Subject: coffee brewer for our 1.9 L thermal servers

Hello,

We supply diners, offices and hotels, and we want our own commercial coffee brewer that brews straight into the thermal server we already sell. Staff should either pour in a jug of cold water or press a switch where there is a water line. They also want hot water for tea from the same machine, and a cup of tea must not leave the next pot short. We expect to take 3,000 a year.

The server is 178 mm in diameter and 466 mm high, with a 35 mm hole in the middle of its lid. Full, it weighs 4.4 kg, so it must slide in and out along the counter without being lifted. Counters are 600 mm deep, and the connections must stay on them. Two brewers must fit side by side in a 600 mm bay. Nobody should have to pour higher than 800 mm above the counter. One person carries the brewer in, so 12 kg dry at most.

Each site has a 120 V, 15 A outlet for the brewer alone. Water comes at 1.4 to 6.2 bar through a 1/4 inch flare line. We need 90 to 96 °C at the coffee, a pot every 10 minutes, and 250 mL of hot water at 70 °C or more within 30 seconds, drawn with one finger (15 N). It must not drip once the server is gone, and nothing may run back into the mains. It has to pass UL 197 and NSF/ANSI 4.

Our technicians work at the counter with hand tools: no more than four screws per cover, please.

A sheet-metal shop that makes catering equipment will build it. Its presses form no deeper than 40 mm. The works cost has to stay under 300 dollars.

Regards,
Purchasing

**Design reasoning**

**Hot water from a 15 A outlet**

1. *Store the heat.* The outlet gives 120 V × 15 A = 1,800 W. A flow heater would warm 1,800 / (4.19 × 66) = 6.5 mL/s from 4 to 70 °C, so a 250 mL cup would take 38 s against the 30 s allowed. A tank is kept hot instead. The element takes 1,700 W, which leaves a share for the fill valve. Reheating a pot from 4 °C takes 1.9 × 4.19 × 89 / 1.7 = 417 s. With 100 s of filling, that is 8.6 minutes.

2. *Let cold water push hot water out.* A pump would need level control and more wiring, which the 300 dollar aim argues against. Here water falls from a basin through a dip tube to the tank's bottom. Being denser, it stays there and lifts the same volume of hot water over to the coffee. The pot's size is whatever was poured in. The tank is 110 mm in bore and 330 mm deep, 3.1 L, so over a litre of hot water remains above a cold 1.9 L batch.

**Keeping the pouring height down**

3. *Put the tank behind the server.* Server, a 26 mm gap and the brew chamber put the head's underside at 594 mm. A 3.1 L tank over the chamber, on the 188 × 222 mm of the head that holds the basin, would be 75 mm deep. With 20 mm for its lid and clamp, the top would rise from 716 to about 811 mm. In a rear column the tank adds no height, and the column needs only 124 mm of depth.

4. *Stand on two runners.* A tray would make staff lift the server over its edge. Aluminium runners leave 184 mm between them, 3 mm each side of the server. A bumper stops it with its hole under the outlet.

5. *Use 0.91 mm stainless 304 for the cabinet.* Its 0.64 m² or so weighs 4.6 kg. Sheet of 1.5 mm would add 3.0 kg and take the estimated 9.9 kg past 12 kg.

**A pot that ends without dripping**

6. *Leave room for the water to swell.* A 1.9 L batch heated from 4 to 96 °C grows by 4%, or 76 mL. The spray nozzle ends 5.5 mm below the tank outlet's mouth, so each brew siphons the tank down to that mouth. The lid's crown is 10.8 mm above it: 10.8 mm × 83 cm² = 90 mL, less about 12 mL of fittings. A slotted vent lets the air out as the water rises.

7. *Catch a careless pour.* The polypropylene basin holds 1.95 L up to a standpipe, which sends any surplus through the head's floor behind the chamber, away from the wiring. In sheet metal, standpipe and sump would be extra welded pieces.

**Tea without a short pot**

8. *Heat tea water in a coil.* Drawing 250 mL from the tank would leave the next pot 250 mL short. Instead, mains water runs through about 5 m of stainless tube inside the tank. A cup takes 0.25 × 4.19 × 60 = 63 kJ, which cools 3 L by 5 °C.

9. *Let a spring shut the faucet.* At 6.2 bar, water pushes on the seat's 4.6 mm outer edge with 10 N; the spring holds with 32 N. The lever's heel is 7.8 mm from its pin and the tip 33 mm, so the finger needs 32 × 7.8 / 40.8 = 6 N to start. At full lift the spring has risen to 49 N, but the heel's arm has shrunk to 5 mm, so the finger's force does not grow. Body, bonnet and spout are chromed brass C260. It is nearly lead-free, but a forming brass that turns poorly, so a lead-free turning grade must replace it before release.

**A tank this shop can make**

10. *Roll the tank.* Drawing a 330 mm deep vessel is far beyond 40 mm presses. The shell is rolled and welded to a 12 mm deep bottom and a flat flange. The lid is about 22 mm deep.

11. *Clamp the lid with one strap.* It squeezes a 4 mm silicone gasket to 3.2 mm. For service one screw is backed off and the strap slides aside. Opening 3 L of water at up to 96 °C could scald, so the tank is emptied first, through a hose that hangs from its bottom with a clamped plug in its end. Pulling that plug under hot water could scald too, so the cord is pulled and two pots of cold water are first poured through into servers. Even if they mixed fully with the 3 L, 3.8 L at 20 °C would leave 20 + 76 × e^(−3.8 / 3) = 41 °C. With the rear door off, the hose then reaches about 50 mm out through the opening.

**Filling and heating controls**

12. *Time the fill.* A timer opens a solenoid valve that passes 1.14 L/min, so a pot takes 100 s. A thermostat controls the element, a high limit on the lid should cut it off if the tank runs dry (to be tested), and a 1 A fuse guards switch, timer, valve and their thin wires.

**Making**

- Cabinet, rails, brackets, strap: laser and press brake or multi-slide; one thickness per piece, corner reliefs, laps for welds.
- Tank lid, tank bottom, brew head, spray disk: shallow draws, with any holes pierced afterwards.
- Basin, chamber, port, fill lid, rear door, lever, end caps: injection moulded, with draft and, apart from the lever's solid arm, nearly even walls.
- Elbows and seat cup: pressed silicone; the elbows have straight bores for two cores.
- Gaskets: cut from silicone sheet and tube. Dip tube, brew tube and drain tube: sawn.
- Runners: sawn extruded tube, drilled and anodised.
- Coil and faucet tube: bent stainless tube. Faucet body, bonnet, spout and stem, and the coil fittings: turned bar.
- Bought: element, thermostat, high limit, timer, valves, switch, lamp, hoses with clamps and plug, cord, feet and fasteners; loose in the box, the non-return valve and expansion vessel for the site's line.

**Assembly**

1. Weld up the head and join it to the column; bolt on base plate and runners.
2. Fit decal, lamp, switch, cord, timer, and the rear door with its valve.
3. Build the tank lid on the bench with element, bulb, coil and needle valve, while the fittings can be held from below.
4. Lower in the tank, with its drain hose at the front right, clear of the valve, then gasket and lid; fit the thermostat; set the strap.
5. Fit faucet tube, faucet and brew line.
6. Lower in the basin with its elbows, push the vent home, and connect hoses and wires.
7. Fit spray disk, front panel, top cover and chamber.
8. Test for leaks, earth continuity and insulation.

**Check against the brief**

- Server: met. It slides on the counter, with 26 mm under the outlet and 3 mm a side between the runners. The feet's 30 mm pads leave only 0.8 mm a side if the server is full width right down to the counter.
- Counter depth: met. 453 mm from the pulled lever to the cord gland, leaving 147 mm for cord and water line.
- Two in 600 mm: met. 240 mm each over the feet.
- Pouring height: met. 714 mm, or 724 mm with the feet screwed out, against 800 mm.
- Mass: estimated 9.9 kg dry; to be weighed.
- Outlet: met. The 1,700 W element and the valve's 10 W draw 1,710 / 120 = 14.3 A. An 1,800 W element alone would take the full 15 A, and a timed fill would go 0.1 A over. Nothing else may share the circuit.
- Water line: connection met, a 1/4 inch flare; flow at 1.4 bar to be tested.
- 90 to 96 °C at the coffee: to be tested through a whole pot.
- Pot every 10 minutes: 8.6 by calculation with the 1,700 W element, or 9.2 with a cup of tea, which adds 63 / 1.7 = 37 s. Heat losses come on top, so this is to be tested.
- Tea: missed at sites without a water line, because the faucet runs on mains pressure. Is tea wanted there? It would take a pump with its own water container, as the basin empties into the tank; both are still to be costed. Elsewhere 15 s at 1 L/min and an estimated 80 °C, both to be tested. That is for a hot tank: just after a pot, nearly half of the coil lies in the cold batch, and 70 °C isn't shown. The outlet temperature must be worked out for that moment, and the coil raised or lengthened if it falls short.
- Finger force: met by calculation, about 6 N against 15 N.
- Tea leaves the pot whole: met in volume; the coil is a separate circuit. But a cup cools the tank from 93 to 88 °C, too cold for coffee; reheating to 93 °C takes 37 s. The thermostat must switch within that drop, so that the ready lamp tells staff to wait.
- No drips: missed if the server is taken away before the grounds have drained, because the chamber's outlet has no valve. It needs a spring-closed one that the server opens, and a stop on the water from the basin while no server stands there, or a pot could overflow the shut chamber. For the tank, 78 mL of room against 76 mL. The margin is thin; to be tested. Filled wholly cold, as at first use, the tank's 3 L swell by 120 mL and about 42 mL would drip, so the lid's crown must be raised by more than 5 mm, and the brew tube, basin and top cover with it; the pouring height has room for that.
- No backflow: to be tested. The valve's bypass to the coil is open, and the coil's 84 mL swells by 4%, or 3.4 mL, which would push back into the mains. So a non-return valve for the site's line comes in the box, with a 0.16 L expansion vessel to go after it, both chosen to fit the 147 mm behind the brewer. Charged to 1.4 bar, the vessel still holds 160 × 2.4 / 7.2 = 53 mL of air at 6.2 bar, so the swelling raises the pressure only to 7.2 × 53 / 50 − 1 = 6.6 bar. On the fill side there is no room for a 25 mm air gap, so it rests on a non-return in the valve's outlet and on the one in the line.
- UL 197, NSF/ANSI 4: to be tested.
- Screws per cover: met, two each on front panel (7 mm spanner), top cover and rear door (screwdriver).
- Works cost: not costed. It must be before release, for 3,000 a year and with the outlet valve and its guard. No pump, no level control and a rolled tank serve it.

Trade-offs I accept, and hazards that stay open:

- The basin's floor is only 5.6 mm above the top of the brew tube's bore, so the end of a pot relies on the siphon. Whether it draws the tank down to the mouth each time is to be tested.
- The strap bows the head's floor by an estimated 1.1 to 1.4 mm; the front panel's top edge is set 2 mm below the floor, which leaves at least 0.6 mm.
- The vent's foot is pushed home by hand behind the basin.
- In plain PP a hot, loaded chamber held by its handle would sag by an estimated 17 mm. That could scald, so the chamber is moulded in PP-GF30, like the fill port. This is about four times as stiff, which leaves some 4 mm. It must be tested hot and full, as the outlet valve will keep coffee in it.
- There is no power switch. The tank must be filled before the cord is plugged in. Against fire the element has a built-in thermal fuse, to be tested in a dry tank. Until it has proved itself there, this hazard bars release; if it fails, a low-water cut-out must be added.

The model that follows has neither the chamber's outlet valve with its guard against overflow nor the pump for tea, and the crown of its tank lid is not yet raised. It can't be released without the valve, its guard and the higher crown. Only the pump can wait for your answer. The non-return valve and expansion vessel for the site's line are bought loose and not drawn.

design.py (build123d, millimetres) builds the pieces and their assembly, and ends with product, the parts list, where each made piece names the folder of its shop programs. Its other words: bodies: what moves as one, the first standing still; joins: how the copies of a body hold; joints: a tree, each at 0 in the pose drawn; holds_by: the pair that keeps a setting, or hand, or load; stops: copies that meet at the end of a range; followers: pushed along until they touch; springs: their two ends; cables: drawn only; order: each copy with the way it comes from, and how far; show: about six seconds of the product at work; comes_out: pulls right out; beside: lies by the product; carries: the load of its use; yearly: how many are made in a year; spec: the ratings, loads, sizes and flows of such a product. Part 1 of 3:

FILE: design.py
"""Automatic pour-over coffee brewer for thermal servers: 120 V, 1,710 W, with hot water faucet."""
from math import asin, atan2, cos, degrees, hypot, radians, sin, tan

from build123d import *


# Cabinet; y runs back from the head's front, h up from its underside
T, BEND_R, RELIEF, GAP = 0.91, 1, 2.5, 0.2
HEAD_W, HEAD_L, HEAD_H, HEAD_Z = 190.5, 364, 112, 594
COLUMN_W, COLUMN_Y = 228.6, 240
HEAD_FLANGE, LEDGE_W, SOLE_W, RETURN_W, BASE_T = 14, 29, 22, 12, 1.9
GUSSET_W, GUSSET_H = 36, 70
CLEAR = 4.6  # for M4 and No. 8 screws
PANEL_SCREWS, PANEL_TABS, TAB_W = [(70, 250), (-70, 250)], (-60, 60), 20
PANEL_DROP = 2  # of its top edge under the head, whose floor the tank and its strap bow down
COVER_SCREWS, COVER_LIP_ANGLE = [(x, HEAD_H - 11) for x in (70, -70)], 15
COVER_LAP = 6  # over the side walls, to shed spilt water
WALL_X, TOP_Z = HEAD_W / 2 - T, HEAD_Z + HEAD_H

# Runners
RUNNER_W, RUNNER_H, RUNNER_L, RUNNER_R = 25.4, 44.45, 360, 1
RUNNER_X, RUNNER_Y, FOOT_H, FEET_Y, CAP_T = 104.8, 3, 9.5, (49, 345), 2.5
RUNNER_WALL, CAP_DEPTH, RIVET_NUT_D = 2, 10, 9
BOLTS_Y, BOLT_HOLE, ACCESS_D = (262, 325), 5.5, 11
RUNNER_HOLES = [(BOLT_HOLE, BOLTS_Y, 1), (ACCESS_D, BOLTS_Y, -1), (RIVET_NUT_D, FEET_Y, -1)]  # 1: in the top, -1: underneath
BOLTS = [(s * RUNNER_X, y) for s in (1, -1) for y in BOLTS_Y]
BASE_Z = FOOT_H + RUNNER_H
COLUMN_Z = BASE_Z + BASE_T
COLUMN_H = HEAD_Z - COLUMN_Z

# Controls and supply
TIMER_Y, TIMER_Z, PLUG_X, PLUG_D = COLUMN_Y + 12, 480, -76, 50.8  # no finger passes between the panel and the timer's bracket
GUARD, DIAL_D, TIMER_SCREWS, TIMER_TABS = 36, 24, [(-13, 29), (-13, -29)], (-25, -13, -1)  # about the timer's knob
THERMOSTAT_Y, THERMOSTAT_Z = 346, 662
BRACKET_W, BRACKET_H, CONTROL_X, CONTROL_EARS = 46, 70, 26, (28, -28)
DOOR_Z, DOOR_W, DOOR_PAN, DOOR_DEPTH, DOOR_T = 160, 110, 72, 16, 2.5
DOOR_SCREWS, VALVE_SCREWS = (46, -46), (23, -23)
VALVE_OUT, VALVE_BYPASS, VALVE_TOP, NEEDLE_PORT = (-14, -35), (14, -20), 32, (24, 26)
GLAND_AT, EARTH_AT, FUSE_AT, FUSE_D = (-55, 90), (-25, 100), (-65, 125), 12.7  # x, z on the back
HEAD_EARTH, LID_EARTH = (-68, 252), (-41, -15)
BLOCK_AT, BLOCK_STUDS, POLE = (-55, 295), (6, -6), 12
HOSE_THREAD, HOSE_PITCH = 26.99, 2.209  # 3/4-11.5 NH, ASME B1.20.7
VALVE_Y = HEAD_L - DOOR_DEPTH

# Front of the head: x, h
DECAL_W, DECAL_H, DECAL_R, DECAL_AT, DECAL_T, DECAL_PLAY = 178, 98, 12, 53, 0.5, 1
LAMP_AT, LAMP_D = (-68, 54), 12.7
SWITCH_AT, SWITCH_CUT = (-45, 43), (14.2, 29.2)
FAUCET_AT = (72, 26)

# Fill port and lid, about the middle of the port's flange
PORT_Y, PORT_W, PORT_L, PORT_T, WALL = 65, 180, 84, 2.5, 2
WELL_Y, WELL_W, WELL_L, WELL_DEPTH, CURB_H = -2, 148, 56, 5, 7.5
SLOT, SLOT_PITCH, SLOT_ROWS, SLOTS = (15.5, 4), (17.5, 6), 8, 8
LID_W, LID_L, LID_H, LID_TAB = 154, 62, 10, (20, 5)
HINGE_X, HINGE_Y, HINGE_H, FINGER_W, HINGE_W, EAR_W, HEEL = (52, -52), 36, 6.3, 6, 14, 3.5, 3
PIN_D, PIN_KNURL, PIN_FREE = 2.5, 2.6, 2.8  # the knurl at half its height
PORT_STUDS = [(a * 81, b * 22) for a in (1, -1) for b in (1, -1)]
LID_OPEN = degrees(atan2(LID_H - HINGE_H, HEEL) + asin((HINGE_H - PORT_T) / hypot(HEEL, LID_H - HINGE_H)))

# Brew chamber, rails and spray head, centred over the server
BREW_Y, CHAMBER_R, CHAMBER_FOOT_R, CHAMBER_H = 80, 84, 69, 90
HANDLE_W, HANDLE_TOP, HANDLE_TIP, HANDLE_H, HANDLE_DEPTH, HANDLE_NECK = 26, -114, -130, 98, 13, 30
CHAMBER_WALL, RIM_T, WING_W, WING_L, WING_LEAD = 2.2, 2.5, 181.6, 70, (6, 18)
RAIL_X, RAIL_IN, RAIL_DROP = 93.3, 85, 7.5  # set wide to pass the bowl
DISH_R, DISH_TOP_R, DISH_FLANGE_R, DISH_H, DISH_BEND = 48, 34, 60, 15, 4
COLLAR_R, COLLAR_H, HOOK_H = 25.4, 12, 3
BAYONET_H, BAYONET_W, BAYONET_TURN, RAMP_H, RAMP_W = 1.2, 20, 30, 1.5, 10  # widths and turn in degrees
DISK_R, DISK_T, DISK_BEND, EMBOSS_R, EMBOSS_H = 24, 0.61, 1.5, 10, 4.5
EAR_R, EAR_TAB_W, EAR_TAB_H = 32.5, 14, 5
SPRAY_GASKET = (49.5, 45.5, 9.5)  # grips the collar, and is squeezed 12% by the disk
JETS = [(2.2, 8, EMBOSS_R + EMBOSS_H / 2, -EMBOSS_H / 2, 45), (1.6, 4, 19, 0, 0), (1.6, 1, 0, -EMBOSS_H, 0)]  # d, count, r, z, outward lean
DISK_Z = HEAD_Z + DISH_H - COLLAR_H + HOOK_H

# Tank, 3.2 L; places on its lid are x, y from its axis
TANK_Y, TANK_R, TANK_H, BOTTOM_H, FLANGE_R, TANK_HOLE_R = 299, 55, 330, 12, 61.5, 57
TANK_LID_T, TANK_LID_R, TANK_LID_H, SKIRT_R, SKIRT_GAP, DRAW_R = 1.21, 51.5, 23, FLANGE_R + 0.3, 0.1, 2.5
# Each brew ends by siphoning down to the outlet's mouth, which leaves 80 mL of air under the lid for the fresh water to swell into
MOUTH_H, NOZZLE_H = 11, 5.5
GASKET_D, GASKET_BORE, GASKET_T, GASKET_SET = 120, 112, 4, 3.2  # squeezed 20%; at 23% the lid's skirt stops on the head's floor
WASHER_T = 1.5  # bonded seals: the nuts tighten on their steel rings
INLET, OUTLET, VENT, BULB = (-22, -22), (0, -38), (20, -38), (5, -19)
ELEMENT, ELEMENT_L = [(-28, 20), (-4, 28)], 325  # a socket fits round each nut
LIMIT, LIMIT_TURN, LIMIT_STUDS = (15, 38), 68, (12, -12)
STUD_X, STRAP_W, STRAP_H, STRAP_T, STRAP_END, STRAP_SLIDE, STRAP_SCREW_L = 76, 20, 17, 1.9, 82, 10, 25
STRAP_RISE = STRAP_T + STRAP_SCREW_L  # with the screw's head seated, the nuts set the squeeze once; retightening can't bend the strap
BRIDGE, PAD_X, PAD_W = (96, 12, 10), (65, 93), 14
DIP_D, DIP_L, DIP_RISE, TUBE_WALL = 15.875, 350, 14, 0.9
# The drain hose hangs in front of the valve, and is long enough to be drawn out through the rear door's opening
TANK_DRAIN, DRAIN_TUBE_L, DRAIN_HOSE, DRAIN_HOSE_TOP = (30, -24), 22, (12.7, 7.9, 190), 4
BREW_D, BREW_H, ELBOW_HOLE, ELBOW_REACH, VENT_HOLE = 9.525, 30, 13, 22, 8
ELBOW_CORES, INLET_CORES, VENT_CORES = (9, 4.8, 8.7), (15, 7.5, 13), (4.8, 2.6, 4.5)  # upright bore, its top, level bore
VENT_SLOT, VENT_LAND = 2.5, 0.3  # across the vent's foot, up to just under the lid, so that rising water traps no air
FLANGE_Z, TANK_LID_Z = HEAD_Z + 2 * T, HEAD_Z + TANK_LID_H
UNDER_LID = -TANK_LID_T - WASHER_T
BREW_TUBE_L = TANK_Y + OUTLET[1] - BREW_Y - ELBOW_REACH

# Faucet circuit: 1/4 inch tube, 7/16-20 UNF compression ends; element mounts 1/2-20 UNF
UNF, UNF_PITCH, UNF_HOLE, ELEMENT_THREAD = 11.112, 1.27, 11.5, 12.7
JAM_AF, JAM_H, ELEMENT_NUT_AF, ELEMENT_NUT_H = 17.46, 6.35, 19.05, 7.94  # jam nuts to ASME B18.2.2
PIPE_D, PIPE_R, LOOP_H = 6.35, 13, 86
STUD_L, UNDERCUT_D, UNDERCUT_W, HEX, HEX_H = 22, 9.4, 2, 15.875, 8
SOCKET_D, SOCKET_L, WATER_D, CONE_D, CONE_L = 6.5, 6, 5, 8.1, 2.2  # the ferrule seats in a 40 degree cone
COIL_R, COIL_PITCH, COIL_START, COIL_SWEEP = 46, 10, 83, 5932  # 5 m of tube warm 1 L/min to about 80 C
COIL_DROP, COIL_BEND, TUCKS, GRIP = 45, 26, (90, 118), 10
COIL_ENDS = [(Rot(Z=angle) * Pos(COIL_R - COIL_BEND, way * GRIP), way * tuck, way)
             for angle, tuck, way in zip((COIL_START, COIL_START + COIL_SWEEP), TUCKS, (-1, 1))]
COIL_OUT, COIL_IN = (tuple((centre * Rot(Z=tuck) * Pos(COIL_BEND, way * (GRIP + COIL_BEND))).position)[:2] for centre, tuck, way in COIL_ENDS)
FITTING_TOP, LOOP_Y = TANK_LID_Z + UNDER_LID + STUD_L, TANK_Y + COIL_OUT[1]
FAUCET_TUBE = [(COIL_OUT[0], LOOP_Y, FITTING_TOP - SOCKET_L - HEAD_Z), (COIL_OUT[0], LOOP_Y, LOOP_H), (FAUCET_AT[0], LOOP_Y, LOOP_H),
               (FAUCET_AT[0], LOOP_Y, FAUCET_AT[1]), (FAUCET_AT[0], STUD_L - SOCKET_L, FAUCET_AT[1])]
FILL_HOLE, WIRE_HOLE, HOSE_HOLE, BUSHING_D = (-75, 275), (-75, 328), (75, TANK_Y + COIL_IN[1]), 19.05

# Basin, about the middle of its rim: 1.95 L to the overflow, 2.4 L to the rim
BASIN_Y, BASIN_TOP, BASIN_W, BASIN_L, BASIN_H, BASIN_R, BASIN_DRAFT = 141, 109, 176, 222, 71.5, 12, 1.5
BASIN_LEAN = 16  # the front wall leaves 21 behind the tabs of switch and lamp for their receptacles
RIM_OVER, LEDGE_L, SUMP_W, SUMP_DEPTH = 5, 170, 33, 6
OVERFLOW_AT, OVERFLOW_W, OVERFLOW_L, OVERFLOW_H = (36, 203), 18, 56, 97  # discharges under the head, behind the chamber
DRAIN_H, DRAIN_D, FILL_X, FILL_H, FILL_D, VENT_H = 44, 18, -64, 102, 10.2, 103  # fill and vent open above the overflow
BASIN_BACK = BASIN_Y + BASIN_L / 2
BASIN_HOLES = [(INLET[0], DRAIN_H - BASIN_TOP, DRAIN_D), (FILL_X, FILL_H - BASIN_TOP, FILL_D), (VENT[0], VENT_H - BASIN_TOP, VENT_HOLE)]

# Faucet; z runs forward from the head's front, y up
BARREL_D, BARREL_L, FLATS, FLATS_Z, FLATS_L = 20, 33, 17.5, 13, 8
SPOUT_Z, SPOUT_D, SPOUT_L, BONNET_AF, BONNET_L, CLIP_W, CLIP_TOP = 22, 17, 9.5, 20.637, 14, 26.2, 9
LEVER_BACK, LEVER_FRONT, LEVER_HEEL, LEVER_KNEE = 3.5, 5, 7.8, 10.6
LEVER_TIP, LEVER_SWING = (-31, 33), 30
LEVER_W = (10, 22)  # the foot is widened round the stem
LEVER_PLAY = 1  # off the bonnet, so that the spring follows the cup as it wears
NOSE_D, NOSE_L, FINE, BORE_D, BORE_LEAD = 18, 7, 1, 13, (0.5, 1.5)
SEAT_Z, SEAT_D, SEAT_EDGE = 17, 4, 0.3
SPIGOT_D, SPIGOT_L, SPOUT_HOLE, SPOUT_BORE = 7.9, 3, 8, 5
SPOUT_DEPTH, AERATOR_D, AERATOR_L = 7.5, 12, 5
BONNET_DEPTH, BONNET_THREAD, STEM_D, STEM_HOLE = 11.5, 8, 4.9, 5
CUP_L, CUP_D, CUP_TIP, CUP_SQUEEZE, NECK_D, KNOB_D, KNOB_Z = 14.5, 8.4, 6.5, 0.5, 4, 5.5, (2, 10.5)
LIP_Z, LIP_T, LIP_SQUEEZE = (10.5, 13), 0.8, 0.25  # tip and root; the lip presses on the bore with about 1 N
COLLAR_D, COLLAR_L, GUIDE_D = 12.9, 1.2, 7.5
SPRING_D, SPRING_WIRE, SPRING_COILS, SPRING_FREE = 11, 1.3, 4, 17  # 32 N on the seat, against 10 N of water at 6.2 bar and 1 N of drag
CUP_Z, FACE_Z, SPOUT_END = SEAT_Z - CUP_SQUEEZE, BARREL_L + BONNET_L, BARREL_D / 2 + SPOUT_L
SPRING_Z, PIN_Z = CUP_Z + CUP_L + COLLAR_L, FACE_Z + LEVER_PLAY + LEVER_BACK
CLIP_Z = FACE_Z + 2.4
SPRING_L = BARREL_L + BONNET_DEPTH - SPRING_Z
STEM_LIFT = LEVER_BACK * (cos(radians(LEVER_SWING)) - 1) + LEVER_HEEL * sin(radians(LEVER_SWING)) - LEVER_PLAY
GUIDE_END = CUP_L + COLLAR_L + SPRING_L - STEM_LIFT  # the stem's shoulder stops on the bonnet

# Server
SERVER_R, SERVER_BASE, SERVER_FLOOR, SERVER_NECK, SERVER_TOP, GAUGE_TOP = 89, (22, 33), 190, 431, 466, 416
STOP_Z, STOP_H, STOP_PAD, STOP_X, BUMPER_H, BUMPER_HOLE = 90, 30, 28, -42, 6, 6.4
STOP_Y = BREW_Y + SERVER_R + BUMPER_H

# Half sections (r, z) of the turned pieces
STUD = [(UNDERCUT_D / 2, 0), (UNDERCUT_D / 2, UNDERCUT_W), (UNF / 2, UNDERCUT_W), (UNF / 2, STUD_L - 1), (UNF / 2 - 1, STUD_L)]
BARREL = [(BARREL_D / 2, 0), (BARREL_D / 2, BARREL_L), (NOSE_D / 2 - 0.8, BARREL_L), (NOSE_D / 2 - 0.8, BARREL_L + UNDERCUT_W),
          (NOSE_D / 2, BARREL_L + UNDERCUT_W), (NOSE_D / 2, BARREL_L + NOSE_L - 0.8), (NOSE_D / 2 - 0.8, BARREL_L + NOSE_L)]
SPOUT = [(SPIGOT_D / 2, -SPIGOT_L), (SPIGOT_D / 2, 0), (SPOUT_D / 2 - 1, 0), (SPOUT_D / 2, 1), (SPOUT_D / 2, SPOUT_L)]
BONNET = [(BONNET_AF / 2 + 2, 0), (BONNET_AF / 2 + 2, BONNET_L - 3), (BONNET_AF / 2 - 1, BONNET_L)]
STEM = [(KNOB_D / 2 - 0.5, KNOB_Z[0]), (KNOB_D / 2, KNOB_Z[0] + 0.5), (KNOB_D / 2, KNOB_Z[1]), (NECK_D / 2, KNOB_Z[1]), (NECK_D / 2, CUP_L),
        (COLLAR_D / 2, CUP_L), (COLLAR_D / 2, CUP_L + COLLAR_L), (GUIDE_D / 2, CUP_L + COLLAR_L), (GUIDE_D / 2, GUIDE_END),
        (STEM_D / 2, GUIDE_END), (STEM_D / 2, PIN_Z - CUP_Z + 1.8), (STEM_D / 2 - 1, PIN_Z - CUP_Z + 2.8)]
SEAT = [(SEAT_D / 2, SEAT_Z - 0.6 * SEAT_EDGE), (SEAT_D / 2 + SEAT_EDGE, SEAT_Z), (BORE_D / 2, SEAT_Z), (BORE_D / 2, BARREL_L + NOSE_L - BORE_LEAD[1]),
        (BORE_D / 2 + BORE_LEAD[0], BARREL_L + NOSE_L)]
SOCKET = [(SOCKET_D / 2, STUD_L - SOCKET_L), (SOCKET_D / 2, STUD_L - CONE_L), (CONE_D / 2, STUD_L)]
CUT = Mode.SUBTRACT


def section(points, t, r):
    """A bent sheet seen on edge: the points run along one face, the metal lies to their left."""
    near = [Vector(p) for p in points]
    ways = [(b - a).normalized() for a, b in zip(near, near[1:])]
    turns = list(zip(ways[:1] + ways, ways + ways[-1:]))
    far = [p + Vector(0, 0, t).cross(a + b) / (1 + a.dot(b)) for p, (a, b) in zip(near, turns)]
    face = Face(Wire.make_polygon(near + far[::-1]))
    for p, q, (a, b) in list(zip(near, far, turns))[1:-1]:
        for corner, radius in zip((p, q) if a.cross(b).Z > 0 else (q, p), (r + t, r)):
            face = face.fillet_2d(radius, face.vertices().sort_by_distance(corner)[:1])
    return face


def prism(axis, start, end, face, mode=Mode.ADD):
    """Extrudes a face or polygon, given in the two other coordinates, from start to end along an axis."""
    face = face if isinstance(face, Face) else Face(Wire.make_polygon(face))
    plane, way = {"X": (Plane.YZ, (1, 0, 0)), "Y": (Plane.XZ, (0, 1, 0)), "Z": (Plane.XY, (0, 0, 1))}[axis]
    extrude(Pos(Vector(way) * start) * (plane * face), end - start, dir=way, mode=mode)


def fold(axis, start, end, points, t=T, r=BEND_R):
    prism(axis, start, end, section(points, t, r))


def slab(x0, x1, y0, y1, z0, z1, mode=Mode.ADD):
    with Locations(((x0 + x1) / 2, (y0 + y1) / 2, (z0 + z1) / 2)):
        Box(abs(x1 - x0), abs(y1 - y0), abs(z1 - z0), mode=mode)


def rod(d, z0, z1, at=(0, 0), plane=Plane.XY, mode=Mode.ADD):
    with Locations(plane * Pos(*at, (z0 + z1) / 2)):
        Cylinder(d / 2, abs(z1 - z0), mode=mode)


def hexagon(af, z0, z1, plane=Plane.XY, mode=Mode.ADD):
    with BuildSketch(plane.offset(z0)) as outline:
        RegularPolygon(af / 2, 6, major_radius=False)
    extrude(outline.sketch, z1 - z0, mode=mode)


def pad(w, l, r, z0, z1, at=(0, 0), draft=1, mode=Mode.ADD, edge=0):
    """A rounded rectangle at z0 that narrows by the draft toward z1, where its edge may be rounded."""
    with BuildSketch(Plane((*at, z0), (1, 0, 0), (0, 0, 1 if z1 > z0 else -1))) as outline:
        RectangleRounded(w, l, r) if r else Rectangle(w, l)
    with BuildPart() as block:
        extrude(outline.sketch, abs(z1 - z0), taper=draft)
        if edge:
            fillet(block.edges().group_by(Axis.Z)[-1 if z1 > z0 else 0], edge)
    add(block.part, mode=mode)


def turned(points, mode=Mode.ADD, place=Pos()):
    """Revolves a half section that is closed along the z axis."""
    revolve(place * (Plane.XZ * Face(Wire.make_polygon([(0, points[0][1]), *points, (0, points[-1][1])]))), Axis.Z.located(place), mode=mode)


def holes(d, points, plane=Plane.XY, depth=3):
    with Locations(*[plane * Pos(p) for p in points]):
        Hole(d / 2, depth)


def swept(path, d, bore):
    with BuildSketch(Plane(path @ 0, z_dir=path % 0)) as ring:
        Circle(d / 2)
        if bore:
            Circle(bore / 2, mode=CUT)
    sweep(ring.sketch, path)


def pipe(points, radius, d, bore=0):
    with BuildLine() as path:
        FilletPolyline(*points, radius=radius)
    swept(path.wire(), d, bore)


def front_openings(plane, faucet_d, play=0):
    holes(LAMP_D + play, [LAMP_AT], plane)
    holes(faucet_d + play, [FAUCET_AT], plane)
    with Locations(plane * Pos(SWITCH_AT)):
        Box(SWITCH_CUT[0] + play, SWITCH_CUT[1] + play, 6, mode=CUT)


BACK = Plane.XZ.offset(-HEAD_L)

# ---- Cabinet
def make_head_shell():
    w, top = HEAD_W / 2, HEAD_H - T
    side = top - BEND_R / 2  # under the cover's bend
    with BuildPart() as p:
        fold("Y", RELIEF, HEAD_L - RELIEF, [(-w, side), (-w, 0), (w, 0), (w, side)])
        fold("X", RELIEF - w, w - RELIEF, [(HEAD_FLANGE, top), (0, top), (0, 0), (HEAD_L, 0), (HEAD_L, top - BEND_R)])
        for s in (1, -1):  # the walls close the corners
            slab(s * WALL_X, s * w, 0, HEAD_L, RELIEF, side)
        for y, high in ((0, top - RELIEF), (HEAD_L - T, top - BEND_R)):
            slab(GAP - WALL_X, WALL_X - GAP, y, y + T, RELIEF, high)
        front_openings(Plane.XZ, UNF_HOLE)
        holes(2 * TANK_HOLE_R, [(0, TANK_Y)])
        holes(2 * DISH_R + 4, [(0, BREW_Y)])
        holes(BUSHING_D, [FILL_HOLE, WIRE_HOLE, HOSE_HOLE])
        pad(OVERFLOW_W + 1, OVERFLOW_L + 1, 6.5, 0, T, OVERFLOW_AT, 0, CUT)  # places the basin fore and aft
        holes(CLEAR, COVER_SCREWS, BACK)
        for x in PANEL_TABS:
            slab(x - TAB_W / 2 - 0.5, x + TAB_W / 2 + 0.5, COLUMN_Y - 0.3, COLUMN_Y + 1.5, 0, T, CUT)
    return p.part

def make_column():
    w, y = COLUMN_W / 2, COLUMN_Y + T
    with BuildPart() as p:
        fold("Y", y + RELIEF, HEAD_L - RELIEF, [(w - SOLE_W, 0), (w, 0), (w, COLUMN_H), (w - LEDGE_W, COLUMN_H)])
        slab(w - LEDGE_W, w - RELIEF, y + T + GAP, HEAD_L - T - GAP, COLUMN_H - T, COLUMN_H)
        prism("Y", y, y + T, [(w - RELIEF, COLUMN_H), (w - GUSSET_W, COLUMN_H), (w - GUSSET_W, COLUMN_H - 10), (w - RETURN_W, COLUMN_H - GUSSET_H),
                              (w - RELIEF, COLUMN_H - GUSSET_H)])  # carries the head's overhang
        mirror(about=Plane.YZ)
        fold("Z", RELIEF, COLUMN_H - RELIEF, [(w - RETURN_W, y), (w, y), (w, HEAD_L), (-w, HEAD_L), (-w, y), (RETURN_W - w, y)])
        slab(RELIEF - w, w - RELIEF, HEAD_L - T, HEAD_L, 0, COLUMN_H)
        holes(BOLT_HOLE, BOLTS)
        holes(16.5, [(GLAND_AT[0], GLAND_AT[1] - COLUMN_Z)], BACK)
        holes(FUSE_D, [(FUSE_AT[0], FUSE_AT[1] - COLUMN_Z)], BACK)
        holes(CLEAR, [(0, DOOR_Z - COLUMN_Z + z) for z in DOOR_SCREWS], BACK)
        with Locations(BACK * Pos(0, DOOR_Z - COLUMN_Z)):
            Box(DOOR_PAN + 0.6, DOOR_PAN + 0.6, 6, mode=CUT)
    return p.part


def make_base_plate():
    with BuildPart() as p:
        slab(-COLUMN_W / 2, COLUMN_W / 2, COLUMN_Y + T + BEND_R, HEAD_L, 0, BASE_T)
        fillet(p.edges().filter_by(Axis.Z), 2)
        holes(BOLT_HOLE, BOLTS)
        holes(CLEAR, PANEL_SCREWS)
    return p.part


def make_front_panel():
    w, high = RUNNER_X - RUNNER_W / 2 - 4, HEAD_Z - BASE_Z
    with BuildPart() as p:
        fold("X", -w, w, [(COLUMN_Y, high - GAP), (COLUMN_Y, -T), (COLUMN_Y + 17, -T)])
        slab(-COLUMN_W / 2, COLUMN_W / 2, COLUMN_Y, COLUMN_Y + T, RELIEF - T, high - GAP)
        slab(-WALL_X, WALL_X, COLUMN_Y, COLUMN_Y + T, high - PANEL_DROP, high, CUT)
        for x in PANEL_TABS:
            slab(x - TAB_W / 2, x + TAB_W / 2, COLUMN_Y, COLUMN_Y + T, high - PANEL_DROP, high + 4)
        holes(CLEAR, PANEL_SCREWS)
        holes(PLUG_D, [(PLUG_X, TIMER_Z - BASE_Z)], Plane.XZ.offset(-COLUMN_Y))
    return p.part


def make_server_stop():
    """Reaches out from the front panel, and holds the bumper where the server stands under the chamber's outlet"""
    face = STOP_Y + BASE_T
    with BuildPart() as p:
        fold("Z", -STOP_H / 2, STOP_H / 2, [(STOP_PAD / 2, face), (-STOP_PAD / 2, face), (STOP_X, COLUMN_Y), (STOP_X - STOP_PAD, COLUMN_Y)], BASE_T, 2)
        fillet(p.edges().filter_by(Axis.Y).group_by(Axis.X)[-1], 4)
        holes(BUMPER_HOLE, [(0, 0)], Plane.XZ.offset(-STOP_Y))
    return p.part


def make_top_cover():
    w, end = HEAD_W / 2 + GAP + T, HEAD_L + T
    with BuildPart() as p:
        fold("Y", 0, end - RELIEF, [(w, -COVER_LAP), (w, 0), (-w, 0), (-w, -COVER_LAP)])
        fold("X", RELIEF - w, w - RELIEF, [(end, -18), (end, 0), (0, 0)])
        pad(WELL_W + 0.6, WELL_L + 0.6, 6, 0, -T, (0, PORT_Y + WELL_Y), 0, CUT)
        holes(3.5, [(x, PORT_Y + y) for x, y in PORT_STUDS])
        holes(CLEAR, [(x, h - HEAD_H) for x, h in COVER_SCREWS], BACK)
    return p.part


def make_cover_lip():
    """Wedges under the head's front flange"""
    slope = tan(radians(COVER_LIP_ANGLE))
    knee = HEAD_FLANGE + (T + 0.02) / slope
    with BuildPart() as p:
        fold("X", -60, 60, [(knee + 14, 0), (knee, 0), (knee - 8, -8 * slope)])
    return p.part


def make_rail(side):
    stop, inner, foot = BREW_Y + WING_L / 2 + T, RAIL_X - RELIEF, -RAIL_DROP - T
    with BuildPart() as p:
        fold("X", RAIL_IN, RAIL_X + 2, [(-9, foot - 5), (-1, foot), (RELIEF - 1, foot)])  # lead-in
        fillet(p.edges().filter_by(lambda e: abs(e.length - T) < 0.01 and e.center().Y < -8), 4)
        slab(RAIL_IN, inner, 0, RELIEF, foot, -RAIL_DROP)
        fold("Y", RELIEF, stop - 4, [(RAIL_IN, foot), (RAIL_X, foot), (RAIL_X, 0), (RAIL_X - 16, 0)])
        fold("X", RAIL_IN - 5, inner, [(stop, foot), (stop, 0), (stop - 8, 0)])  # rear stop
        if side < 0:
            mirror(about=Plane.YZ, mode=Mode.REPLACE)
    return p.part


def make_basin_ledge():
    with BuildPart() as p:
        fold("Y", -LEDGE_L / 2, LEDGE_L / 2, [(WALL_X, -15), (WALL_X, 0), (BASIN_W / 2 + 0.8, 0)])
    return p.part


def make_bracket():
    """Carries the thermostat"""
    with BuildPart() as p:
        fold("Z", -BRACKET_H / 2, BRACKET_H / 2, [(0, 15), (0, 0), (BRACKET_W, 0)], BASE_T, 2)
        holes(CLEAR, [(CONTROL_X, z) for z in CONTROL_EARS], Plane.XZ)
    return p.part


def make_timer_bracket():
    """Carries the timer on its back, and screens all but the knob from the access hole"""
    wall, front = T - COLUMN_W / 2 - PLUG_X, Plane.XZ
    with BuildPart() as p:
        fold("Z", -GUARD, GUARD, [(wall, 15), (wall, 0), (GUARD, 0)], BASE_T, 2)
        holes(DIAL_D + 2, [(0, 0)], front)
        holes(CLEAR, TIMER_SCREWS, front)
    return p.part


def make_runner():
    with BuildPart() as p:
        with BuildSketch(Plane.XZ):
            RectangleRounded(RUNNER_W, RUNNER_H, RUNNER_R)
            Rectangle(RUNNER_W - 2 * RUNNER_WALL, RUNNER_H - 2 * RUNNER_WALL, mode=CUT)
        extrude(amount=-RUNNER_L)
        for d, places, side in RUNNER_HOLES:
            holes(d, [(0, y - RUNNER_Y, side * RUNNER_H / 2) for y in places])
    return p.part


def make_end_cap():
    w, h = RUNNER_W - 2 * RUNNER_WALL, RUNNER_H - 2 * RUNNER_WALL
    with BuildPart() as p:
        pad(RUNNER_W - GAP, RUNNER_H - 2 * GAP, RUNNER_R, 0, CAP_T)
        pad(w - 0.6, h - 0.6, 2, 0, -CAP_DEPTH)
        for s in (1, -1):  # tapered ribs grip the tube
            pad(w + 1, 2.5, 0, 0, 2 - CAP_DEPTH, (0, s * 11), 2)
        pad(2.5, h + 1, 0, 0, 2 - CAP_DEPTH, draft=2)
        pad(w - 4, h - 4, 1.2, -CAP_DEPTH, 0, mode=CUT, edge=0.6)
    return p.part


def make_decal():
    with BuildPart() as p:
        pad(DECAL_W, DECAL_H, DECAL_R, 0, DECAL_T, (0, DECAL_AT), 0)
        front_openings(Plane.XY, BARREL_D, DECAL_PLAY)  # the faucet's shoulder bears on bare steel
    return p.part


def make_rear_door():
    """The valve's inlet lies in its recess"""
    with BuildPart() as p:
        pad(DOOR_W - 20, DOOR_W, 4, 0, DOOR_T)
        pad(DOOR_PAN, DOOR_PAN, 5, 0, -DOOR_DEPTH, edge=3.5)
        pad(DOOR_PAN - 2 * DOOR_T, DOOR_PAN - 2 * DOOR_T, 3, DOOR_T, DOOR_T - DOOR_DEPTH, mode=CUT, edge=1.2)
        holes(CLEAR, [(0, y) for y in DOOR_SCREWS] + [(x, 0, -DOOR_DEPTH) for x in VALVE_SCREWS])
        holes(HOSE_THREAD + 1, [(0, 0, -DOOR_DEPTH)])
    return p.part


# ---- Pour-over and brewing
def make_fill_port():
    well = (0, WELL_Y)
    with BuildPart() as p:
        pad(PORT_W, PORT_L, 6, 0, PORT_T)
        chamfer(p.edges().group_by(Axis.Z)[-1], 0.8)
        pad(WELL_W, WELL_L, 6, 0, CURB_H, well)
        pad(WELL_W, WELL_L, 6, 0, -WELL_DEPTH, well)
        pad(WELL_W - 2 * WALL, WELL_L - 2 * WALL, 4, CURB_H, WALL - WELL_DEPTH, well, mode=CUT, edge=1)
        with BuildSketch(Plane.XY.offset(-WELL_DEPTH)):
            for row in range(SLOT_ROWS):
                with Locations((0, WELL_Y + (row - (SLOT_ROWS - 1) / 2) * SLOT_PITCH[1])), GridLocations(SLOT_PITCH[0], 0, SLOTS - row % 2, 1):
                    RectangleRounded(*SLOT, 1)
        extrude(amount=WALL, mode=CUT)
        for x in HINGE_X:
            for s in (1, -1):
                pad(EAR_W, 8, 0, PORT_T, LID_H, (x + s * (HINGE_W - EAR_W) / 2, HINGE_Y))
        fillet(p.edges().group_by(Axis.Z)[-1].filter_by(Axis.X), 3)
        holes(PIN_D, [(HINGE_Y, HINGE_H)], Plane.YZ, PORT_W)
        with Locations(*[(x, y, -3) for x, y in PORT_STUDS]):  # for push nuts
            Cylinder(1.5, 6)
    return p.part


def make_fill_lid(drilled=True):
    well, low, front = (0, WELL_Y), HINGE_H - 3.2, WELL_Y - LID_L / 2
    with BuildPart() as p:
        pad(LID_W, LID_L, 8, PORT_T, LID_H, well)
        pad(LID_TAB[0], 2 * LID_TAB[1], 1, LID_H - WALL, LID_H, (0, front))
        for x in HINGE_X:  # the square heel stops on the port's flange
            with BuildPart() as finger:
                pad(FINGER_W, 13, 0, LID_H, low, (x, HINGE_Y + HEEL - 6.5), -1)
                fillet(finger.edges().group_by(Axis.Z)[0].sort_by(Axis.Y)[-1], 2.6)
        pad(LID_W - 2 * WALL, LID_L - 2 * WALL, 6, PORT_T, LID_H - WALL, well, mode=CUT, edge=0.6)
        if drilled:
            holes(PIN_FREE, [(HINGE_Y, HINGE_H)], Plane.YZ, PORT_W)
    return p.part


def make_basin(drilled=True):
    """Hangs on the ledges by its rim"""
    sump, duct, floor = (INLET[0], BASIN_L / 2 - 20), (OVERFLOW_AT[0], OVERFLOW_AT[1] - BASIN_Y), WALL - BASIN_H
    crest, mouth = OVERFLOW_H - BASIN_TOP, -BASIN_TOP - 2
    with BuildPart() as p:
        pad(BASIN_W + 2 * RIM_OVER, LEDGE_L + 20, 3, 0, -WALL)
        for inset, mode in ((0, Mode.ADD), (WALL, CUT)):
            w, l, low = BASIN_W / 2 - inset, BASIN_L / 2 - inset, inset - BASIN_H
            draft, lean = (-low * tan(radians(a)) for a in (BASIN_DRAFT, BASIN_LEAN))
            with BuildPart(mode=mode) as tub:
                prism("X", -w, w, [(-l, 0), (l, 0), (l - draft, low), (lean - l, low)])
                prism("Y", -l, l, [(-w, 0), (w, 0), (w - draft, low), (draft - w, low)], Mode.INTERSECT)
                fillet(tub.edges().group_by(Axis.Z)[1], BASIN_R - inset)
                fillet(tub.faces().sort_by(Axis.Z)[0].edges(), 4 - inset)
                pad(SUMP_W - 2 * inset, 40 - 2 * inset, 6 - inset, 0, low - SUMP_DEPTH, sump, BASIN_DRAFT, edge=2.8 - inset)
        for end in (crest, mouth):  # the overflow is a standpipe that runs on through the head's floor
            pad(OVERFLOW_W, OVERFLOW_L, 6, floor, end, duct, 0.6)
        pad(OVERFLOW_W - 3.6, OVERFLOW_L - 3.6, 4.2, mouth, crest, duct, 0.6, CUT)
        for x, z, d in BASIN_HOLES if drilled else []:
            holes(d, [(x, z)], Plane.XZ.offset(-BASIN_L / 2), 6)
    return p.part


def chamber_bowl(inset):
    """Half section of the bowl, whose floor falls to the outlet."""
    face = Face(Wire.make_polygon([(0, 0), (CHAMBER_R - inset, 0), (CHAMBER_FOOT_R - inset, inset - CHAMBER_H), (0, inset - CHAMBER_H - 3)]))
    return Plane.XZ * face.fillet_2d(10 - inset, face.vertices().sort_by_distance((CHAMBER_FOOT_R, -CHAMBER_H))[:1])


def make_brew_chamber():
    root, lean = 12 - CHAMBER_R, (HANDLE_TIP - HANDLE_TOP) / HANDLE_H
    with BuildPart() as p:
        with BuildSketch() as rim:
            w, l = WING_W / 2, WING_L / 2
            Polygon((0, -l), (w, -l), (w, l - WING_LEAD[1]), (w - WING_LEAD[0], l), (0, l), align=None)  # the taper finds the rail
            fillet(rim.vertices().filter_by(lambda v: v.X > 0), 2)
            mirror(about=Plane.YZ)
            Circle(CHAMBER_R + 2)
        extrude(amount=-RIM_T)
        with BuildPart():  # the handle is a channel, open behind
            back = lambda down: (HANDLE_TOP + HANDLE_DEPTH + down * lean, -down)
            prism("X", -HANDLE_W, HANDLE_W, [(root, 0), (HANDLE_TOP, 0), (HANDLE_TIP, -HANDLE_H), (HANDLE_TIP + 8, -HANDLE_H), back(HANDLE_H - 10), back(HANDLE_NECK + 5),
                                             (HANDLE_TOP + HANDLE_DEPTH, -HANDLE_NECK), (root, -HANDLE_NECK - 10)])
            pad(HANDLE_W, 300, 0, 0, -HANDLE_H, draft=0.8, mode=Mode.INTERSECT)
            with BuildPart(mode=CUT):
                prism("X", -HANDLE_W, HANDLE_W, [(root, -RIM_T), (HANDLE_TOP + RIM_T, -RIM_T), (HANDLE_TIP + RIM_T, -HANDLE_H), (root, -HANDLE_H)])
                pad(HANDLE_W - 5.5, 300, 0, -HANDLE_H, 0, draft=0.55, mode=Mode.INTERSECT)
        revolve(chamber_bowl(0), Axis.Z)
        turned([(5.5, -CHAMBER_H), (5, -CHAMBER_H - 7)])
        revolve(chamber_bowl(CHAMBER_WALL), Axis.Z, mode=CUT)
        with BuildSketch(Plane.XY.offset(-CHAMBER_H - 1)):  # ribs keep the filter paper off the floor
            with PolarLocations(25, 12):
                SlotOverall(30, 1.6)
        extrude(amount=5, taper=1)
        holes(6, [(0, 0, -CHAMBER_H)], depth=8)
    return p.part


DISH = [(0, DISH_H), (DISH_TOP_R, DISH_H), (DISH_R, T), (DISH_FLANGE_R, T)]
TANK_BOTTOM = [(TANK_R, 0), (TANK_R, -BOTTOM_H), (0, -BOTTOM_H)]
SEAL_Z = FLANGE_Z + GASKET_SET - TANK_LID_Z
TANK_LID = [(0, -TANK_LID_T), (TANK_LID_R, -TANK_LID_T), (TANK_LID_R, SEAL_Z), (SKIRT_R, SEAL_Z), (SKIRT_R, T + SKIRT_GAP - TANK_LID_H)]
DISK = [(0, -EMBOSS_H), (EMBOSS_R, -EMBOSS_H), (EMBOSS_R + EMBOSS_H, 0), (EAR_R, 0), (EAR_R, -EAR_TAB_H)]
DISK_HOLES = [(d, Rot(Z=(k + 0.5) * 360 / count) * Pos(r, 0, z) * Rot(Y=180 - lean)) for d, count, r, z, lean in JETS for k in range(count)]
TANK_LID_HOLES = [(ELEMENT_THREAD + 0.3, ELEMENT), (UNF_HOLE, [COIL_IN, COIL_OUT, BULB]), (DIP_D + 0.1, [INLET]), (ELBOW_HOLE, [OUTLET]), (VENT_HOLE, [VENT])]


def make_brew_head(pierced=True):
    with BuildPart() as p:
        revolve(Plane.XZ * section(DISH, T, DISH_BEND), Axis.Z)
        if pierced:
            holes(ELBOW_HOLE, [(0, 0, DISH_H)])
    return p.part


def make_spray_collar():
    with BuildPart() as p:
        rod(2 * COLLAR_R, 0, COLLAR_H)
        holes(2 * (COLLAR_R - T), [(0, 0)], depth=COLLAR_H)
        for half in (0, 180):  # bayonet slots, whose ramps draw the disk up against its gasket
            at = lambda turn, low: Rot(Z=half + turn) * (Plane.XZ * Face(Wire.make_polygon([(20, low), (30, low), (30, HOOK_H + BAYONET_H), (20, HOOK_H + BAYONET_H)])))
            start = -BAYONET_TURN - BAYONET_W / 2
            revolve(at(start, 0), Axis.Z, BAYONET_W, mode=CUT)
            revolve(at(start, HOOK_H), Axis.Z, BAYONET_W + BAYONET_TURN, mode=CUT)
            loft([at(start + BAYONET_W, HOOK_H - RAMP_H), at(start + BAYONET_W + RAMP_W, HOOK_H)], ruled=True, mode=CUT)
    return p.part


def make_spray_disk(pierced=True):
    """The holes in the wall of its emboss throw the water outward over the grounds"""
    with BuildPart() as p:
        revolve(Plane.XZ * section(DISK, DISK_T, DISK_BEND), Axis.Z)
        with BuildSketch():
            Circle(DISK_R)
            Rectangle(2 * EAR_R, 7.6)  # ears
            with GridLocations(2 * EAR_R - 2, 0, 2, 1):  # finger tabs
                RectangleRounded(9, EAR_TAB_W, 1)
        extrude(amount=10, both=True, mode=Mode.INTERSECT)
        for d, place in DISK_HOLES if pierced else []:
            with Locations(place):
                Hole(d / 2, 1.5)
    return p.part


def make_ring(d, bore, length):
    """Gaskets, washers and straight tubes."""
    with BuildPart() as p:
        rod(d, 0, length)
        Hole(bore / 2)
    return p.part


def make_spray_gasket():
    return make_ring(*SPRAY_GASKET)


def make_brew_tube():
    return make_ring(BREW_D, BREW_D - 2 * TUBE_WALL, BREW_TUBE_L)


def barb(d, sheet):
    """Half section of a silicone end that snaps through a hole of d, from the sheet's near face at z = 0."""
    return [(d / 2 + 1.5, 2), (d / 2 + 1.5, 0), (d / 2 + 0.3, 0), (d / 2 + 0.3, -sheet), (d / 2 + 0.9, -sheet), (d / 2 + 0.9, -sheet - 1), (d / 2 - 0.5, -sheet - 4)]


def basin_wall(y, h):
    """The outside of the basin's rear wall, seen from an elbow at y, h."""
    return Pos(Y=BASIN_BACK - (BASIN_TOP - h) * tan(radians(BASIN_DRAFT)) + GAP - y) * Rot(X=-90)

def make_elbow(sheet_h, sheet, end_h):
    """Takes the brew tube, snaps into a sheet whose top lies at sheet_h, and reaches down to end_h"""
    with BuildPart() as p:
        turned([(6, 7), (8, 5), *[(r, z + sheet_h - BREW_H) for r, z in barb(ELBOW_HOLE, sheet)[1:]], (ELBOW_HOLE / 2 - 0.7, end_h - BREW_H)])
        rod(13.5, 0, ELBOW_REACH, plane=Plane.XZ)
        rod(*ELBOW_CORES[:2], end_h - BREW_H, mode=CUT)
        rod(ELBOW_CORES[2], 0, ELBOW_REACH, plane=Plane.XZ, mode=CUT)
    return p.part


def make_outlet_elbow():
    return make_elbow(TANK_LID_H, TANK_LID_T, MOUTH_H)


def make_spray_elbow():
    return make_elbow(DISH_H + T, T, NOZZLE_H)


def make_inlet_elbow():
    """Snaps into the basin's sump, and is stretched over the dip tube"""
    wall, low = basin_wall(TANK_Y + INLET[1], DRAIN_H), TANK_LID_Z + 3 - HEAD_Z - DRAIN_H
    with BuildPart() as p:
        turned([(8, 10.5), (10.5, 8), (10.5, low)])
        rod(DRAIN_D + 0.6, 0, -wall.position.Y, plane=Plane.XZ)
        turned(barb(DRAIN_D, WALL + 2 * GAP), place=wall)
        rod(*INLET_CORES[:2], low, mode=CUT)
        rod(INLET_CORES[2], 0, TANK_R + 10, plane=Plane.XZ, mode=CUT)
    return p.part

def make_vent_elbow():
    """Snaps into the tank's lid and the top of the basin"""
    wall, low = basin_wall(TANK_Y + VENT[1], VENT_H), TANK_LID_Z - HEAD_Z - VENT_H
    with BuildPart() as p:
        turned([(3.5, 5), (4.8, 3.7), (4.8, low)])
        turned(barb(VENT_HOLE, TANK_LID_T), place=Pos(Z=low))
        rod(VENT_HOLE + 0.6, 0, -wall.position.Y, plane=Plane.XZ)
        turned(barb(VENT_HOLE, WALL + 2 * GAP), place=wall)
        rod(*VENT_CORES[:2], low - 10, mode=CUT)
        slab(-VENT_HOLE, VENT_HOLE, -VENT_SLOT / 2, VENT_SLOT / 2, low - 10, low - TANK_LID_T - VENT_LAND, CUT)
        rod(VENT_CORES[2], 0, TANK_R, plane=Plane.XZ, mode=CUT)
    return p.part


# ---- Tank
def make_tank_shell():
    """Rolled, and welded to bottom and flange in place of one deep drawing"""
    return make_ring(2 * (TANK_R + T), 2 * TANK_R, TANK_H - BOTTOM_H)


def make_tank_bottom(pierced=True):
    with BuildPart() as p:
        revolve(Plane.XZ * section(TANK_BOTTOM, T, 2 * DRAW_R), Axis.Z)
        if pierced:
            holes(BREW_D + 0.1, [(*TANK_DRAIN, -BOTTOM_H)])
    return p.part


def make_tank_flange():
    return make_ring(2 * FLANGE_R, 2 * (TANK_R + T) + 0.1, T)


def make_tank_lid(pierced=True):
    """The crown holds the air space and sheds drips; the skirt centres the lid and limits the gasket's squeeze."""
    with BuildPart() as p:
        revolve(Plane.XZ * section(TANK_LID, TANK_LID_T, DRAW_R), Axis.Z)
        for d, places in TANK_LID_HOLES if pierced else []:
            holes(d, places)
    return p.part


def make_lid_gasket():
    return make_ring(GASKET_D, GASKET_BORE, GASKET_T)


def make_strap():
    """With its screw loosened it slides along the longer slot, and off the other stud."""
    w = STRAP_W / 2
    with BuildPart() as p:
        fold("X", -STRAP_END, STRAP_END, [(w, -STRAP_H), (w, 0), (-w, 0), (-w, -STRAP_H)], STRAP_T, 2)
        with BuildSketch():
            Circle(CLEAR / 2)
            for start, end in ((STUD_X - STRAP_SLIDE, STRAP_END), (-STUD_X, -STRAP_END)):
                SlotCenterPoint((end, 0), (start, 0), CLEAR)
        extrude(amount=-STRAP_T, mode=CUT)
    return p.part


def make_lid_bridge():
    """Takes the strap's screw, and leads its force out to the lid's rim."""
    length, w, h = BRIDGE
    with BuildPart() as p:
        fold("X", -length / 2, length / 2, [(-w / 2, h), (-w / 2, 0), (w / 2, 0), (w / 2, h)], STRAP_T, 2)
    return p.part


def make_stud_pad():
    """Spans the head's floor from the tank's flange to the wall."""
    with BuildPart() as p:
        slab(*PAD_X, -PAD_W / 2, PAD_W / 2, 0, STRAP_T)
        fillet(p.edges().filter_by(Axis.Z), 2)
    return p.part


def make_dip_tube():
    """Welded into the lid"""
    return make_ring(DIP_D, DIP_D - 2 * TUBE_WALL, DIP_L)


def make_drain_tube():
    """Welded into the tank's bottom, flush inside"""
    return make_ring(BREW_D, BREW_D - 2 * TUBE_WALL, DRAIN_TUBE_L)


def make_coil():
    high = COIL_SWEEP / 360 * COIL_PITCH
    with BuildPart() as p:
        with BuildLine() as path:
            helix = Edge.make_helix(COIL_PITCH, high, COIL_R).mirror(Plane.XY).moved(Pos(Z=-COIL_DROP) * Rot(Z=COIL_START))
            add(helix)
            for end, (centre, tuck, way) in enumerate(COIL_ENDS):  # each end tucks inward, then rises to the lid
                at = lambda turn, y=0, z=0: (Pos(Z=-COIL_DROP - end * high) * centre * Rot(Z=turn) * Pos(COIL_BEND, way * y, z)).position
                bow = ThreePointArc(at(0), at(tuck / 2), at(tuck))
                Spline(helix @ end, at(0), tangents=((helix % end) * way, bow % 0))
                Line(at(tuck), at(tuck, GRIP))
                TangentArc(at(tuck, GRIP), at(tuck, GRIP + COIL_BEND, COIL_BEND), tangent=bow % 1)
                Line(at(tuck, GRIP + COIL_BEND, COIL_BEND), at(tuck, GRIP + COIL_BEND, COIL_DROP + end * high))
        swept(path.wire(), PIPE_D, PIPE_D - 2 * TUBE_WALL)
    return p.part


def make_coil_fitting():
    with BuildPart() as p:
        hexagon(HEX, -HEX_H, 0)
        turned(STUD)
        Hole(WATER_D / 2)
        turned(SOCKET, CUT)
        holes(SOCKET_D, [(0, 0, -HEX_H)], depth=SOCKET_L)
    return p.part


def make_faucet_tube():
    with BuildPart() as p:
        pipe(FAUCET_TUBE, PIPE_R, PIPE_D, PIPE_D - 2 * TUBE_WALL)
    return p.part


# ---- Faucet
def make_faucet_body():
    with BuildPart() as p:
        turned(BARREL)
        turned([(r, -z) for r, z in STUD])
        Hole(SEAT_D / 2)
        turned(SEAT, CUT)
        turned([(r, -z) for r, z in SOCKET], CUT)
        rod(SPOUT_HOLE, 0, BARREL_D, (0, SPOUT_Z), Plane.XZ, CUT)
        for s in (1, -1):  # spanner flats
            slab(s * FLATS / 2, s * BARREL_D, -BARREL_D, BARREL_D, FLATS_Z - FLATS_L / 2, FLATS_Z + FLATS_L / 2, CUT)
    return p.part


def make_spout():
    with BuildPart() as p:
        turned(SPOUT)
        Hole(SPOUT_BORE / 2)
        holes(AERATOR_D - FINE, [(0, 0, SPOUT_L)], depth=SPOUT_DEPTH)
        holes(AERATOR_D, [(0, 0, SPOUT_L)], depth=AERATOR_L)  # M12 x 1
    return p.part


def make_bonnet():
    with BuildPart() as p:
        hexagon(BONNET_AF, 0, BONNET_L)
        turned(BONNET, Mode.INTERSECT)
        Hole(STEM_HOLE / 2)
        Hole((NOSE_D - FINE) / 2, BONNET_DEPTH)
        Hole(NOSE_D / 2, BONNET_THREAD)  # M18 x 1
    return p.part


def make_stem():
    with BuildPart() as p:
        turned(STEM)
        holes(PIN_D, [(0, PIN_Z - CUP_Z)], Plane.YZ)
    return p.part


def make_seat_cup():
    """Its flat end shuts the seat."""
    (tip, root), r, lip, heel = LIP_Z, CUP_D / 2, BORE_D / 2 + LIP_SQUEEZE, BORE_D / 2 - 0.3
    with BuildPart() as p:
        turned([(CUP_TIP / 2, 0), (r, r - CUP_TIP / 2), (r, root), (heel - LIP_T, root), (lip - LIP_T, tip), (lip, tip), (lip, tip + 0.4), (heel, root), (heel, CUP_L)])
        turned(STEM[:5], CUT)
    return p.part


def make_faucet_spring():
    return make_ring(SPRING_D, SPRING_D - 2 * SPRING_WIRE, SPRING_L)


def make_lever(drilled=True):
    (z, y), (foot, tip), swing = LEVER_TIP, LEVER_W, radians(LEVER_SWING)
    floor = (STEM_D / 2 + LEVER_BACK * sin(swing)) / cos(swing) + 0.4  # the pocket clears the stem
    with BuildPart() as p:
        with BuildSketch(Plane.XY.offset(LEVER_FRONT)):
            Polygon((-foot / 2, -LEVER_HEEL - 0.15), (foot / 2, -LEVER_HEEL - 0.15), (foot / 2, LEVER_KNEE), (tip / 2 + 1, y + 2), (-tip / 2 - 1, y + 2),
                    (-foot / 2, LEVER_KNEE), align=None)
        extrude(amount=z - LEVER_FRONT - 4, taper=1)
        prism("X", -tip, tip, [(-10, LEVER_FRONT), (LEVER_KNEE, LEVER_FRONT), (y, z), (y, z - 2.2), (y - 3.3, z - 2.2), (LEVER_KNEE, -LEVER_BACK), (-10, -LEVER_BACK)], Mode.INTERSECT)
        fillet(p.edges().sort_by_distance((0, LEVER_KNEE, -LEVER_BACK))[0], 1.5)
        pad(STEM_D + 0.6, floor + 8, 0, -LEVER_BACK, LEVER_FRONT - 1.7, (0, (8 - floor) / 2), mode=CUT)
        if drilled:
            holes(PIN_FREE, [(0, 0)], Plane.YZ, foot)
    return p.part


def make_clip():
    """Its slot keeps the lever upright; the aerator clamps its ring under the spout."""
    w, front, low, slot = CLIP_W / 2, CLIP_Z, -SPOUT_END - T, LEVER_W[0] + 0.8
    with BuildPart() as p:
        fold("X", RELIEF - w, w - RELIEF, [(CLIP_TOP, front), (low, front), (low, SPOUT_Z)])
        fold("Y", low + RELIEF, CLIP_TOP, [(w, front - 7), (w, front), (-w, front), (-w, front - 7)])
        rod(CLIP_W, SPOUT_END, -low, (0, SPOUT_Z), Plane.XZ)
        rod(AERATOR_D + 0.4, SPOUT_END, -low, (0, SPOUT_Z), Plane.XZ, CUT)
        pad(slot, 4 * CLIP_TOP, 2, front, FACE_Z, (0, CLIP_TOP), 0, CUT)
    return p.part


# ---- Bought parts
def make_screw(d, length, head_d, head_h):
    with BuildPart() as p:
        turned([(0.32 * head_d, head_h), (head_d / 2, head_h / 2), (head_d / 2, 0), (d / 2, 0), (d / 2, 0.5 - length), (d / 2 - 0.5, -length)])
        for turn in (0, 90):
            with Locations(Pos(Z=head_h) * Rot(Z=turn)):
                Box(d, d / 5, head_h, mode=CUT)
    return p.part


def make_cap_screw():
    with BuildPart() as p:
        turned([(3.5, 4), (3.5, 0), (2, 0), (2, -8)])
        hexagon(3, 1.8, 4, mode=CUT)
    return p.part


def make_hex_screw():
    with BuildPart() as p:
        hexagon(7, 0, 2.8)
        rod(4, 0, -8)
    return p.part


def make_nut(d, af, h):
    with BuildPart() as p:
        hexagon(af, 0, h)
        Hole(d / 2)
    return p.part


def make_round(points, bore=0):
    with BuildPart() as p:
        turned(points)
        if bore:
            Hole(bore / 2)
    return p.part


def make_pin(d, length):
    return make_round([(d / 2, 0), (d / 2, length)])


def make_weld_stud(length):
    return make_round([(2.75, 0), (2.75, 0.8), (2, 0.8), (2, length)])


def make_knurled_pin(length, start, end):
    r, knurl = PIN_D / 2, PIN_KNURL / 2
    return make_round([(r, -length / 2), (r, start), (knurl, start), (knurl, end), (r, end), (r, length / 2)])


def make_weld_nut():
    with BuildPart() as p:
        pad(7, 7, 0, 0, 3.5, draft=0)
        Hole(2)
    return p.part


def make_lock_nut(d, af, flats, h):
    with BuildPart() as p:
        hexagon(af, 0, flats)
        turned([(0.47 * af, flats), (0.4 * af, h)])
        Hole(d / 2)
    return p.part


def make_bulb():
    with BuildPart() as p:
        hexagon(HEX + 1.6, 0, 5)
        turned([(2, 8), (2, 0), (UNF / 2, 0), (UNF / 2, -10), (3, -10), (3, -200)])
    return p.part


def snap_in(d, grip, length):
    """Half section of a shank that snaps into a hole of d."""
    return [(d / 2 - 0.05, 0), (d / 2 - 0.05, -grip), (d / 2 + 0.4, -grip), (d / 2 - 0.3, -grip - 3), (d / 2 - 0.3, -length)]
